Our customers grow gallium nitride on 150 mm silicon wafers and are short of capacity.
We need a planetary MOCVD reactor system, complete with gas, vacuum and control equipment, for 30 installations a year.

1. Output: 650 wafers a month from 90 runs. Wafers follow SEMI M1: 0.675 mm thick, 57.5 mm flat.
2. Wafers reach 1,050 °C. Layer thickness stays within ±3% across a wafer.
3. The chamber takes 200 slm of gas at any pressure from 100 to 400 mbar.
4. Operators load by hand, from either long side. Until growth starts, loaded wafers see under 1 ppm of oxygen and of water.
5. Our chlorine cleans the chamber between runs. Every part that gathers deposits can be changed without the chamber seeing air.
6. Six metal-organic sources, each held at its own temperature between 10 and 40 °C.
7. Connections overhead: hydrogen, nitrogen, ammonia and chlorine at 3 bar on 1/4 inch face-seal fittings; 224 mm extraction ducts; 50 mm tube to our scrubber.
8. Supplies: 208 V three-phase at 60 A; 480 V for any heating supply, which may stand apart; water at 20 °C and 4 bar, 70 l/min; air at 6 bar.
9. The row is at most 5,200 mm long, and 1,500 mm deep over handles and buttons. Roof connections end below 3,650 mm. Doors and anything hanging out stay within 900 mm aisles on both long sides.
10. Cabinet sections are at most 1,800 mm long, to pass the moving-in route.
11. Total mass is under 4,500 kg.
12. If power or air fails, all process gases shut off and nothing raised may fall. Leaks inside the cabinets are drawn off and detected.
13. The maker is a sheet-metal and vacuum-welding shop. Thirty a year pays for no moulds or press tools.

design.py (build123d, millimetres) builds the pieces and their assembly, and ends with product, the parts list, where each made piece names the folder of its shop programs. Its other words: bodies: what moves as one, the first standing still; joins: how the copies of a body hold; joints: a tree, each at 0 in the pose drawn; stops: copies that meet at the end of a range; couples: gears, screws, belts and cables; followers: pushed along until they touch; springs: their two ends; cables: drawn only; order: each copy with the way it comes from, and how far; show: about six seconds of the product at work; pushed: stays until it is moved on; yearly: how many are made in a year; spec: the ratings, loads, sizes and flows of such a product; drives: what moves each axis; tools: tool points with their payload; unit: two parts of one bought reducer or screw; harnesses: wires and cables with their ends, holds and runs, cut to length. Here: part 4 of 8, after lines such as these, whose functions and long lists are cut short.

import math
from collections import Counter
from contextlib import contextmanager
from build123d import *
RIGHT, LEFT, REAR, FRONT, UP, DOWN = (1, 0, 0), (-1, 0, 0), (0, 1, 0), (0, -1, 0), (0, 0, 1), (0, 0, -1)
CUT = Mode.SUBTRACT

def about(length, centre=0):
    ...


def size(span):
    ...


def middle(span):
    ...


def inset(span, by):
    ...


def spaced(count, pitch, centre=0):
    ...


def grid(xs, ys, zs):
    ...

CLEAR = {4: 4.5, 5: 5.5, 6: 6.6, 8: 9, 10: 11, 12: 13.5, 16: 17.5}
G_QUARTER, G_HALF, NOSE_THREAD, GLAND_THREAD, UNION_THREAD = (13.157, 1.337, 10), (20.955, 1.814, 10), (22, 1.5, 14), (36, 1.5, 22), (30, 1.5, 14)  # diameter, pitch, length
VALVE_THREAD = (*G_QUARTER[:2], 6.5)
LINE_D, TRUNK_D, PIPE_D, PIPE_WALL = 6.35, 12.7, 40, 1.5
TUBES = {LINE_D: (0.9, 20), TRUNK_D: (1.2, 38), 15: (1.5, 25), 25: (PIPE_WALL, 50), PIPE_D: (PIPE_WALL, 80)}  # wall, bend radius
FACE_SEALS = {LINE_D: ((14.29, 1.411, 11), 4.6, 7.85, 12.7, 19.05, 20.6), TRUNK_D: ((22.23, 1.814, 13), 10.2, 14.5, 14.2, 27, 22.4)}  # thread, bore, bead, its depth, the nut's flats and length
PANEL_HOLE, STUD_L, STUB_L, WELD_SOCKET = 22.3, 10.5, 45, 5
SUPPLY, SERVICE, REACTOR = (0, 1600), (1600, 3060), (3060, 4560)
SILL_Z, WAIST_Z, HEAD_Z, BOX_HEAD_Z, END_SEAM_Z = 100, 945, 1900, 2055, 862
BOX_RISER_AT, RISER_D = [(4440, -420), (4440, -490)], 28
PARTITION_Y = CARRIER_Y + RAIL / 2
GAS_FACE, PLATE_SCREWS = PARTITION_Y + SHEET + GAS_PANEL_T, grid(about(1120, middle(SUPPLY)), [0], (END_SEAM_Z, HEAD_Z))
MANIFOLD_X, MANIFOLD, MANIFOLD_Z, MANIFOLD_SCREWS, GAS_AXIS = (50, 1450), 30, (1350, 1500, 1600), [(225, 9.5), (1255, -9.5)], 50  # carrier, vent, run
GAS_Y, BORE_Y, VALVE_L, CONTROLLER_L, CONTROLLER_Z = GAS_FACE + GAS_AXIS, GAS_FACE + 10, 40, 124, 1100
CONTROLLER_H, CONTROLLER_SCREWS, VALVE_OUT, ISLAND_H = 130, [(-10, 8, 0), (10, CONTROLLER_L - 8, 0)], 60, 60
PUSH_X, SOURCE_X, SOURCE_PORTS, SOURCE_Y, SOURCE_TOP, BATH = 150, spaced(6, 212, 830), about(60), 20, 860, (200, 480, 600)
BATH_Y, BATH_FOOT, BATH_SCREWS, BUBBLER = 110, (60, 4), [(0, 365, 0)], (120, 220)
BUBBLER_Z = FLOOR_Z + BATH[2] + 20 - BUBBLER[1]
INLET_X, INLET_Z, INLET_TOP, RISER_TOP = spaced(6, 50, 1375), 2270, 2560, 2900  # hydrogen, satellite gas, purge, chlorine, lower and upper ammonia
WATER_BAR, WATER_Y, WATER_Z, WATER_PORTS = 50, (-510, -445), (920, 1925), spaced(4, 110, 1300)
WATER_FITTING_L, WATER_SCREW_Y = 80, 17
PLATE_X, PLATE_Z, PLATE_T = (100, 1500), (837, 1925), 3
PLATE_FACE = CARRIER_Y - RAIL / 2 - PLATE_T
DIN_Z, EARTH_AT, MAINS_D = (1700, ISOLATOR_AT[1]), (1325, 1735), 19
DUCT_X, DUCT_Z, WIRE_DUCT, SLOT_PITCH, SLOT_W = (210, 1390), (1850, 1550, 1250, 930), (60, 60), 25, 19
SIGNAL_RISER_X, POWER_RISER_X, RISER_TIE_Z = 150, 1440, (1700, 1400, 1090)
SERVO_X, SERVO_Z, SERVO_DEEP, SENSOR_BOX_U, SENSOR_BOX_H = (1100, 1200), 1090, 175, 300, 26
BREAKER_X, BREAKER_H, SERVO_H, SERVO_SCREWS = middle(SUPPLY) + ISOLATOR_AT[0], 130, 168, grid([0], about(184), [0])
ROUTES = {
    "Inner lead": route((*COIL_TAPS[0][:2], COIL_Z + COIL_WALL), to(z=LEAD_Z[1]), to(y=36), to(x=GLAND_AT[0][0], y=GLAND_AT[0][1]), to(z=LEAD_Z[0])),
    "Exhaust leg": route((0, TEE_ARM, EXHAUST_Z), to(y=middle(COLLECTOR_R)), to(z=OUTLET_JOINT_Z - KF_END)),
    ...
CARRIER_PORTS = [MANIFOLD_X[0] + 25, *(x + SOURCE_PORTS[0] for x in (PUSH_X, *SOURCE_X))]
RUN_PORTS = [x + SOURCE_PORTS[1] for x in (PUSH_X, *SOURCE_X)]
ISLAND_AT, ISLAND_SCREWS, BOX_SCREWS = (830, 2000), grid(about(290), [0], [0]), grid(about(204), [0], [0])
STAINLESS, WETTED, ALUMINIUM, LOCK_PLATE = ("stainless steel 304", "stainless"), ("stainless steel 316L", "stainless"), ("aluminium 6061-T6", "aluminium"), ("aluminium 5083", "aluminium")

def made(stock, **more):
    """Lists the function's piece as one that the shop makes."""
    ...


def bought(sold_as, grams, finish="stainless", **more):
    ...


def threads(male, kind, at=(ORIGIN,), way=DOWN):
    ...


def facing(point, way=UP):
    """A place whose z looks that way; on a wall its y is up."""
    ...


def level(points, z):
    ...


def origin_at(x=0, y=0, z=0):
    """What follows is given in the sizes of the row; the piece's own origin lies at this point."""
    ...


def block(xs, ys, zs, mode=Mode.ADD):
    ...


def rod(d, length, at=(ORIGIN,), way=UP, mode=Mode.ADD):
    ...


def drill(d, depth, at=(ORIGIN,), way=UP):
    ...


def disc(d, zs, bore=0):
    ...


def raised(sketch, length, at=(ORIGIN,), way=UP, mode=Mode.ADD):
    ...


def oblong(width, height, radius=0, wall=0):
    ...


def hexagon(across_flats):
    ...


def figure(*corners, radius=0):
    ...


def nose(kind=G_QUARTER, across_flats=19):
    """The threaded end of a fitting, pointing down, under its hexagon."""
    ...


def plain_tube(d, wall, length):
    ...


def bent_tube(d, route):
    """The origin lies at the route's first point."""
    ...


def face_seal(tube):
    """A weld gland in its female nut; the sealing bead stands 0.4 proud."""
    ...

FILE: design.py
def manifold(ports):
    """One gun-drilled bore, open toward the reactor; a valve seats in each port."""
    with BuildPart() as p, origin_at(middle(MANIFOLD_X)):
        block(MANIFOLD_X, about(MANIFOLD), (0, MANIFOLD))
        drill(10, size(MANIFOLD_X) - 15, [(MANIFOLD_X[1], 0, BORE_Y - GAS_FACE)], LEFT)
        drill(G_QUARTER[0], G_QUARTER[2] + 1, grid(ports, [0], [MANIFOLD]), DOWN)
        drill(4.6, GAS_FACE + MANIFOLD - BORE_Y, grid(ports, [0], [MANIFOLD]), DOWN)
        drill(CLEAR[5], MANIFOLD, [(x, -v, 0) for x, v in MANIFOLD_SCREWS])
    return p.part


@made(WETTED)
def make_carrier_manifold():
    return manifold(CARRIER_PORTS)


@made(WETTED)
def make_run_manifold():
    """The vent manifold is the same."""
    return manifold(RUN_PORTS)


@made(WETTED)
def make_manifold_cap():
    with BuildPart() as p:
        rod(14, 3)
    return p.part


def diaphragm_valve(axis, length=VALVE_L):
    block(about(24), about(24), (axis - 12, axis + 14))
    rod(LINE_D, length, [(0, -VALVE_L / 2, axis)], REAR)
    disc(34, (axis + 14, axis + VALVE_OUT))
    drill(4.6, length, [(0, -VALVE_L / 2, axis)], REAR)


@bought("two-port diaphragm valve, G1/4 seat with metal seal, weld end 6.35, air opens, spring shuts", 290, material=WETTED[0], threads=threads(True, VALVE_THREAD))
def make_source_valve():
    with BuildPart() as p:
        nose(VALVE_THREAD)
        diaphragm_valve(GAS_AXIS - MANIFOLD, VALVE_L / 2)
    return p.part


@bought("three-port diaphragm valve, G1/4 seat with metal seal, weld ends 6.35, air opens, spring shuts", 290, material=WETTED[0], threads=threads(True, VALVE_THREAD))
def make_vent_valve():
    with BuildPart() as p:
        nose(VALVE_THREAD)
        diaphragm_valve(GAS_AXIS - MANIFOLD)
    return p.part


@bought("in-line diaphragm valve, weld ends 6.35, air opens, spring shuts", 270, material=WETTED[0])
def make_inlet_valve():
    with BuildPart() as p:
        diaphragm_valve(0)
    return p.part


def controller(high):
    with BuildPart() as p:
        block(about(28), (0, CONTROLLER_L), (0, 4))
        block(about(28), (18, CONTROLLER_L - 18), (0, high))
        rod(TRUNK_D, CONTROLLER_L, [(0, 0, GAS_AXIS)], REAR)
        drill(4.6, CONTROLLER_L, [(0, 0, GAS_AXIS)], REAR)
        drill(CLEAR[4], 4, CONTROLLER_SCREWS)
    return p.part


@bought("metal-sealed mass flow controller, 124 over the weld ends, bus sockets M8, 24 V 4 W", 1100, material=WETTED[0])
def make_flow_controller():
    return controller(CONTROLLER_H)


@bought("metal-sealed pressure controller, 124 over the weld ends, bus sockets M8, 24 V 4 W", 1000, material=WETTED[0])
def make_pressure_controller():
    return controller(CONTROLLER_H)


@bought("thermostat bath for one bubbler, 5 to 150 C, with cut-out, 208 V 500 W", 32000, "#c9cbc6 paint")
def make_bath():
    """Its foot strip hooks under the partition, and is bolted down at the door."""
    width, length, high = BATH
    with BuildPart() as p:
        raised(oblong(width, length, 10), high, [(0, BATH_Y, 0)])
        block(about(BATH_FOOT[0]), (PARTITION_Y - SOURCE_Y - 10, BATH_SCREWS[0][1] + 15), (0, BATH_FOOT[1]))
        drill(CLEAR[8], 4, BATH_SCREWS)
        drill(BUBBLER[0] + 2, BUBBLER[1] - 20, [(0, 0, high)], DOWN)
    return p.part


@bought("stainless bubbler for a metal-organic source, with dip tube, two hand valves and face seal unions", 5200, material=WETTED[0])
def make_bubbler():
    d, high = BUBBLER
    top, ports = SOURCE_TOP - BUBBLER_Z, grid(SOURCE_PORTS, [0], [high])
    with BuildPart() as p:
        rod(d, high)
        drill(d - 6, high - 16, [(0, 0, 8)])
        rod(LINE_D, top - high, ports)
        rod(LINE_D, high - 20, ports[:1], DOWN)
        raised(oblong(24, 24, 2), 26, level(ports, high + 20))
        rod(22, 50, level(ports, high + 33), REAR)
        raised(hexagon(FACE_SEALS[LINE_D][4]), FACE_SEALS[LINE_D][5], level(ports, high + 54))
        drill(4.6, top, level(ports, 10))
    return p.part


def line_between(low, high, d=LINE_D):
    return plain_tube(d, TUBES[d][0], high - low)


@made(WETTED)
def make_carrier_line():
    return line_between(CONTROLLER_Z + CONTROLLER_L, MANIFOLD_Z[0] - VALVE_L / 2)


@made(WETTED)
def make_vapour_line():
    return line_between(CONTROLLER_Z + CONTROLLER_L, MANIFOLD_Z[1] - VALVE_L / 2)


@made(WETTED)
def make_valve_link():
    return line_between(*inset(MANIFOLD_Z[1:], VALVE_L / 2))


@made(WETTED)
def make_inlet_line():
    return line_between(INLET_Z + CONTROLLER_L + VALVE_L, INLET_TOP)


@made(WETTED)
def make_supply_riser():
    return line_between(INLET_Z + CONTROLLER_L + VALVE_L, RISER_TOP)


@made(WETTED)
def make_vent_offset():
    return line_between(MANIFOLD_X[1], SUPPLY[1], TRUNK_D)


@bought("face seal 1/4 weld gland with female nut", 35, material=WETTED[0], threads=threads(False, FACE_SEALS[LINE_D][0], [(0, 0, STUB_L)]))
def make_inlet_stub():
    return face_seal(LINE_D)


@made(WETTED)
def make_source_line():
    return bent_tube(LINE_D, ROUTES["Source line"])


@made(WETTED)
def make_push_line():
    return bent_tube(LINE_D, ROUTES["Push line"])


@made(WETTED)
def make_hydrogen_line():
    return bent_tube(LINE_D, ROUTES["Hydrogen line"])


@made(WETTED)
def make_nitrogen_line():
    return bent_tube(LINE_D, ROUTES["Nitrogen line"])


@made(WETTED)
def make_purge_riser():
    return bent_tube(LINE_D, ROUTES["Purge riser"])


@made(WETTED)
def make_etch_riser():
    return bent_tube(TRUNK_D, ROUTES["Etch riser"])


@made(WETTED)
def make_lower_hydride_riser():
    return bent_tube(TRUNK_D, ROUTES["Lower hydride riser"])


@made(WETTED)
def make_upper_hydride_riser():
    return bent_tube(TRUNK_D, ROUTES["Upper hydride riser"])


@made(WETTED)
def make_run_riser():
    return bent_tube(TRUNK_D, ROUTES["Run riser"])


@made(WETTED)
def make_vent_line():
    return bent_tube(TRUNK_D, ROUTES["Vent line"])


@made(WETTED)
def make_trunk_line():
    return bent_tube(TRUNK_D, ROUTES["Trunk line"])


@made(WETTED)
def make_etch_trunk():
    return bent_tube(TRUNK_D, ROUTES["Etch trunk"])


@made(WETTED)
def make_lower_hydride_trunk():
    return bent_tube(TRUNK_D, ROUTES["Lower hydride trunk"])


@made(WETTED)
def make_upper_hydride_trunk():
    return bent_tube(TRUNK_D, ROUTES["Upper hydride trunk"])


@made(WETTED)
def make_satellite_drop():
    return bent_tube(LINE_D, ROUTES["Satellite drop"])


@made(WETTED)
def make_purge_drop():
    return bent_tube(LINE_D, ROUTES["Purge drop"])


@made(WETTED)
def make_satellite_line():
    return bent_tube(LINE_D, ROUTES["Satellite line"])


@made(WETTED)
def make_purge_line():
    return bent_tube(LINE_D, ROUTES["Purge line"])


@bought("valve island with regulators for 6 and 2 bar, 39 pilot valves and bus node, push-in 4, 24 V 15 W", 2600, "#3d6fa8 plastic")
def make_valve_island():
    with BuildPart() as p:
        raised(oblong(310, 60, 5), 4)
        raised(oblong(270, 100, 3), ISLAND_H)
        drill(CLEAR[5], 4, ISLAND_SCREWS)
    return p.part


# ======== Cooling water


@made(STAINLESS)
def make_water_manifold():
    """Bored from its top end; the ports look along x."""
    with BuildPart() as p, origin_at(z=middle(WATER_Z)):
        block(about(WATER_BAR), about(WATER_BAR), WATER_Z)
        drill(20, WATER_Z[1] - WATER_PORTS[0] + 20, [(0, 0, WATER_Z[1])], DOWN)
        drill(G_HALF[0], G_HALF[2] + 2, grid([WATER_BAR / 2], [0], WATER_PORTS), LEFT)
        drill(19, WATER_BAR / 2, grid([WATER_BAR / 2], [0], WATER_PORTS), LEFT)
        drill(CLEAR[6], WATER_BAR, grid([-WATER_BAR / 2], [WATER_SCREW_Y], (WAIST_Z, HEAD_Z)), RIGHT)
    return p.part


@made(STAINLESS)
def make_water_riser():
    return plain_tube(RISER_D, PIPE_WALL, INLET_TOP - WATER_Z[1])


def water_fitting(head):
    with BuildPart() as p:
        nose(G_HALF, 27)
        rod(30, 55)
        rod(19, WATER_FITTING_L)
        block(about(head), (0, 40), (15, 50))
        drill(12, WATER_FITTING_L + 10, [(0, 0, -10)])
    return p.part


@bought("ball valve G1/2 with hose tail", 220, "brass", threads=threads(True, G_HALF))
def make_water_valve():
    return water_fitting(8)

@bought("flow switch G1/2 with hose tail, 24 V, socket M12", 260, "brass", threads=threads(True, G_HALF))
def make_flow_switch():
    return water_fitting(24)


# ======== Electrics


def on_plate(x, z, out=0):
    return facing((x, PLATE_FACE - out, z), FRONT)


@made(("galvanised steel DX51D", "zinc steel"))
def make_mounting_plate():
    with BuildPart() as p, origin_at(middle(PLATE_X), middle(PLATE_Z)):
        block(PLATE_X, PLATE_Z, (-PLATE_T, 0))
        drill(CLEAR[6], PLATE_T, [(x, z, 0) for x, _, z in PLATE_SCREWS], DOWN)
        drill(5, PLATE_T, grid(inset(DUCT_X, 12), DIN_Z, [0]) + grid(inset(DUCT_X, 100), DUCT_Z, [0]) + [(*EARTH_AT, 0)], DOWN)
        raised(oblong(5, 12, 1), PLATE_T, grid((*about(18, SIGNAL_RISER_X), *about(18, POWER_RISER_X)), RISER_TIE_Z, [0]), DOWN, CUT)
        with Locations(*[(x, SERVO_Z) for x in SERVO_X]):
            drill(5, PLATE_T, SERVO_SCREWS, DOWN)
    return p.part


@bought("top-hat rail 35 x 7.5, 1180 long", 390, "zinc steel", material="steel DC01")
def make_din_rail():
    with BuildPart() as p:
        block(about(size(DUCT_X)), about(27), (0, 7.5))
        block(about(size(DUCT_X)), about(35), (6.5, 7.5))
        block(about(size(DUCT_X)), about(25), (1, 7.5), CUT)
        drill(CLEAR[5], 1, grid(about(size(DUCT_X) - 24), [0], [0]))
    return p.part


@bought("slotted wiring duct 60 x 60, 1180 long", 520, "#8d908c plastic", material="PVC")
def make_wiring_duct():
    width, high = WIRE_DUCT
    with BuildPart() as p:
        block(about(size(DUCT_X)), about(width), (0, high))
        block(about(size(DUCT_X)), about(width - 4), (2, high), CUT)
        raised(oblong(SLOT_W, width), high, grid(spaced(45, SLOT_PITCH), [0], [8]), mode=CUT)
        drill(CLEAR[5], 2, grid(about(size(DUCT_X) - 200), [0], [0]))
    return p.part


def rail_slot(width):
    """Its two hooks snap behind the flanges of a 35 mm top-hat rail (IEC 60715)."""
    raised(figure((-17.6, 7.5), (17.6, 7.5), (17.6, 6.5), (15.5, 6.5), (17.6, 2), (-17.6, 2), (-15.5, 6.5), (-17.6, 6.5)), width, [(-width / 2, 0, 0)], RIGHT, CUT)


def make_rail_device(width, height, depth):
    with BuildPart() as p:
        block(about(width), about(height), (2, depth - 18))
        block(about(width), about(45), (2, depth))
        drill(5, 6, grid(spaced(width // 15, 15), about(height - 20), [depth - 18]), DOWN)
        rail_slot(width)
    return p.part


RAIL_DEVICES = {  # as sold, grams, colour, sizes
    "Distribution block": ("distribution block 3-pole 80 A with five outlets, for the 35 mm rail", 430, "#8d908c", (125, 90, 60)),
    "Pump breaker": ("circuit breaker 3-pole C16 400 V", 360, "#dcddd8", (54, 85, 76)),
    "Branch breaker": ("circuit breaker 3-pole C10 400 V", 360, "#dcddd8", (54, 85, 76)),
    "Contactor": ("contactor 3-pole 25 A, coil 24 V DC", 530, "#55595c", (45, 85, 101)),
    "Terminal row": ("row of 44 bridged through and earth terminals 16 mm2, for the 35 mm rail", 900, "#8d908c", (275, 70, 60)),
    "Power supply": ("rail power supply 24 V 20 A 480 W with three fused outputs of 8 A", 1400, "#a5aaad", (86, 125, 130)),
    "Controller": ("rail controller with five fused field bus ports, 24 V 12 W", 520, "#55595c", (130, 100, 80)),
    "Bus coupler": ("rail bus coupler with three branches fused at 4 A, 24 V", 310, "#55595c", (70, 100, 80)),
    "Signal module": ("rail module with 8 inputs and 8 outputs, 24 V", 310, "#55595c", (70, 100, 80)),
    "Safety relay": ("configurable safety relay with 12 inputs and 6 outputs, 24 V", 620, "#f0c419", (125, 100, 118)),
}
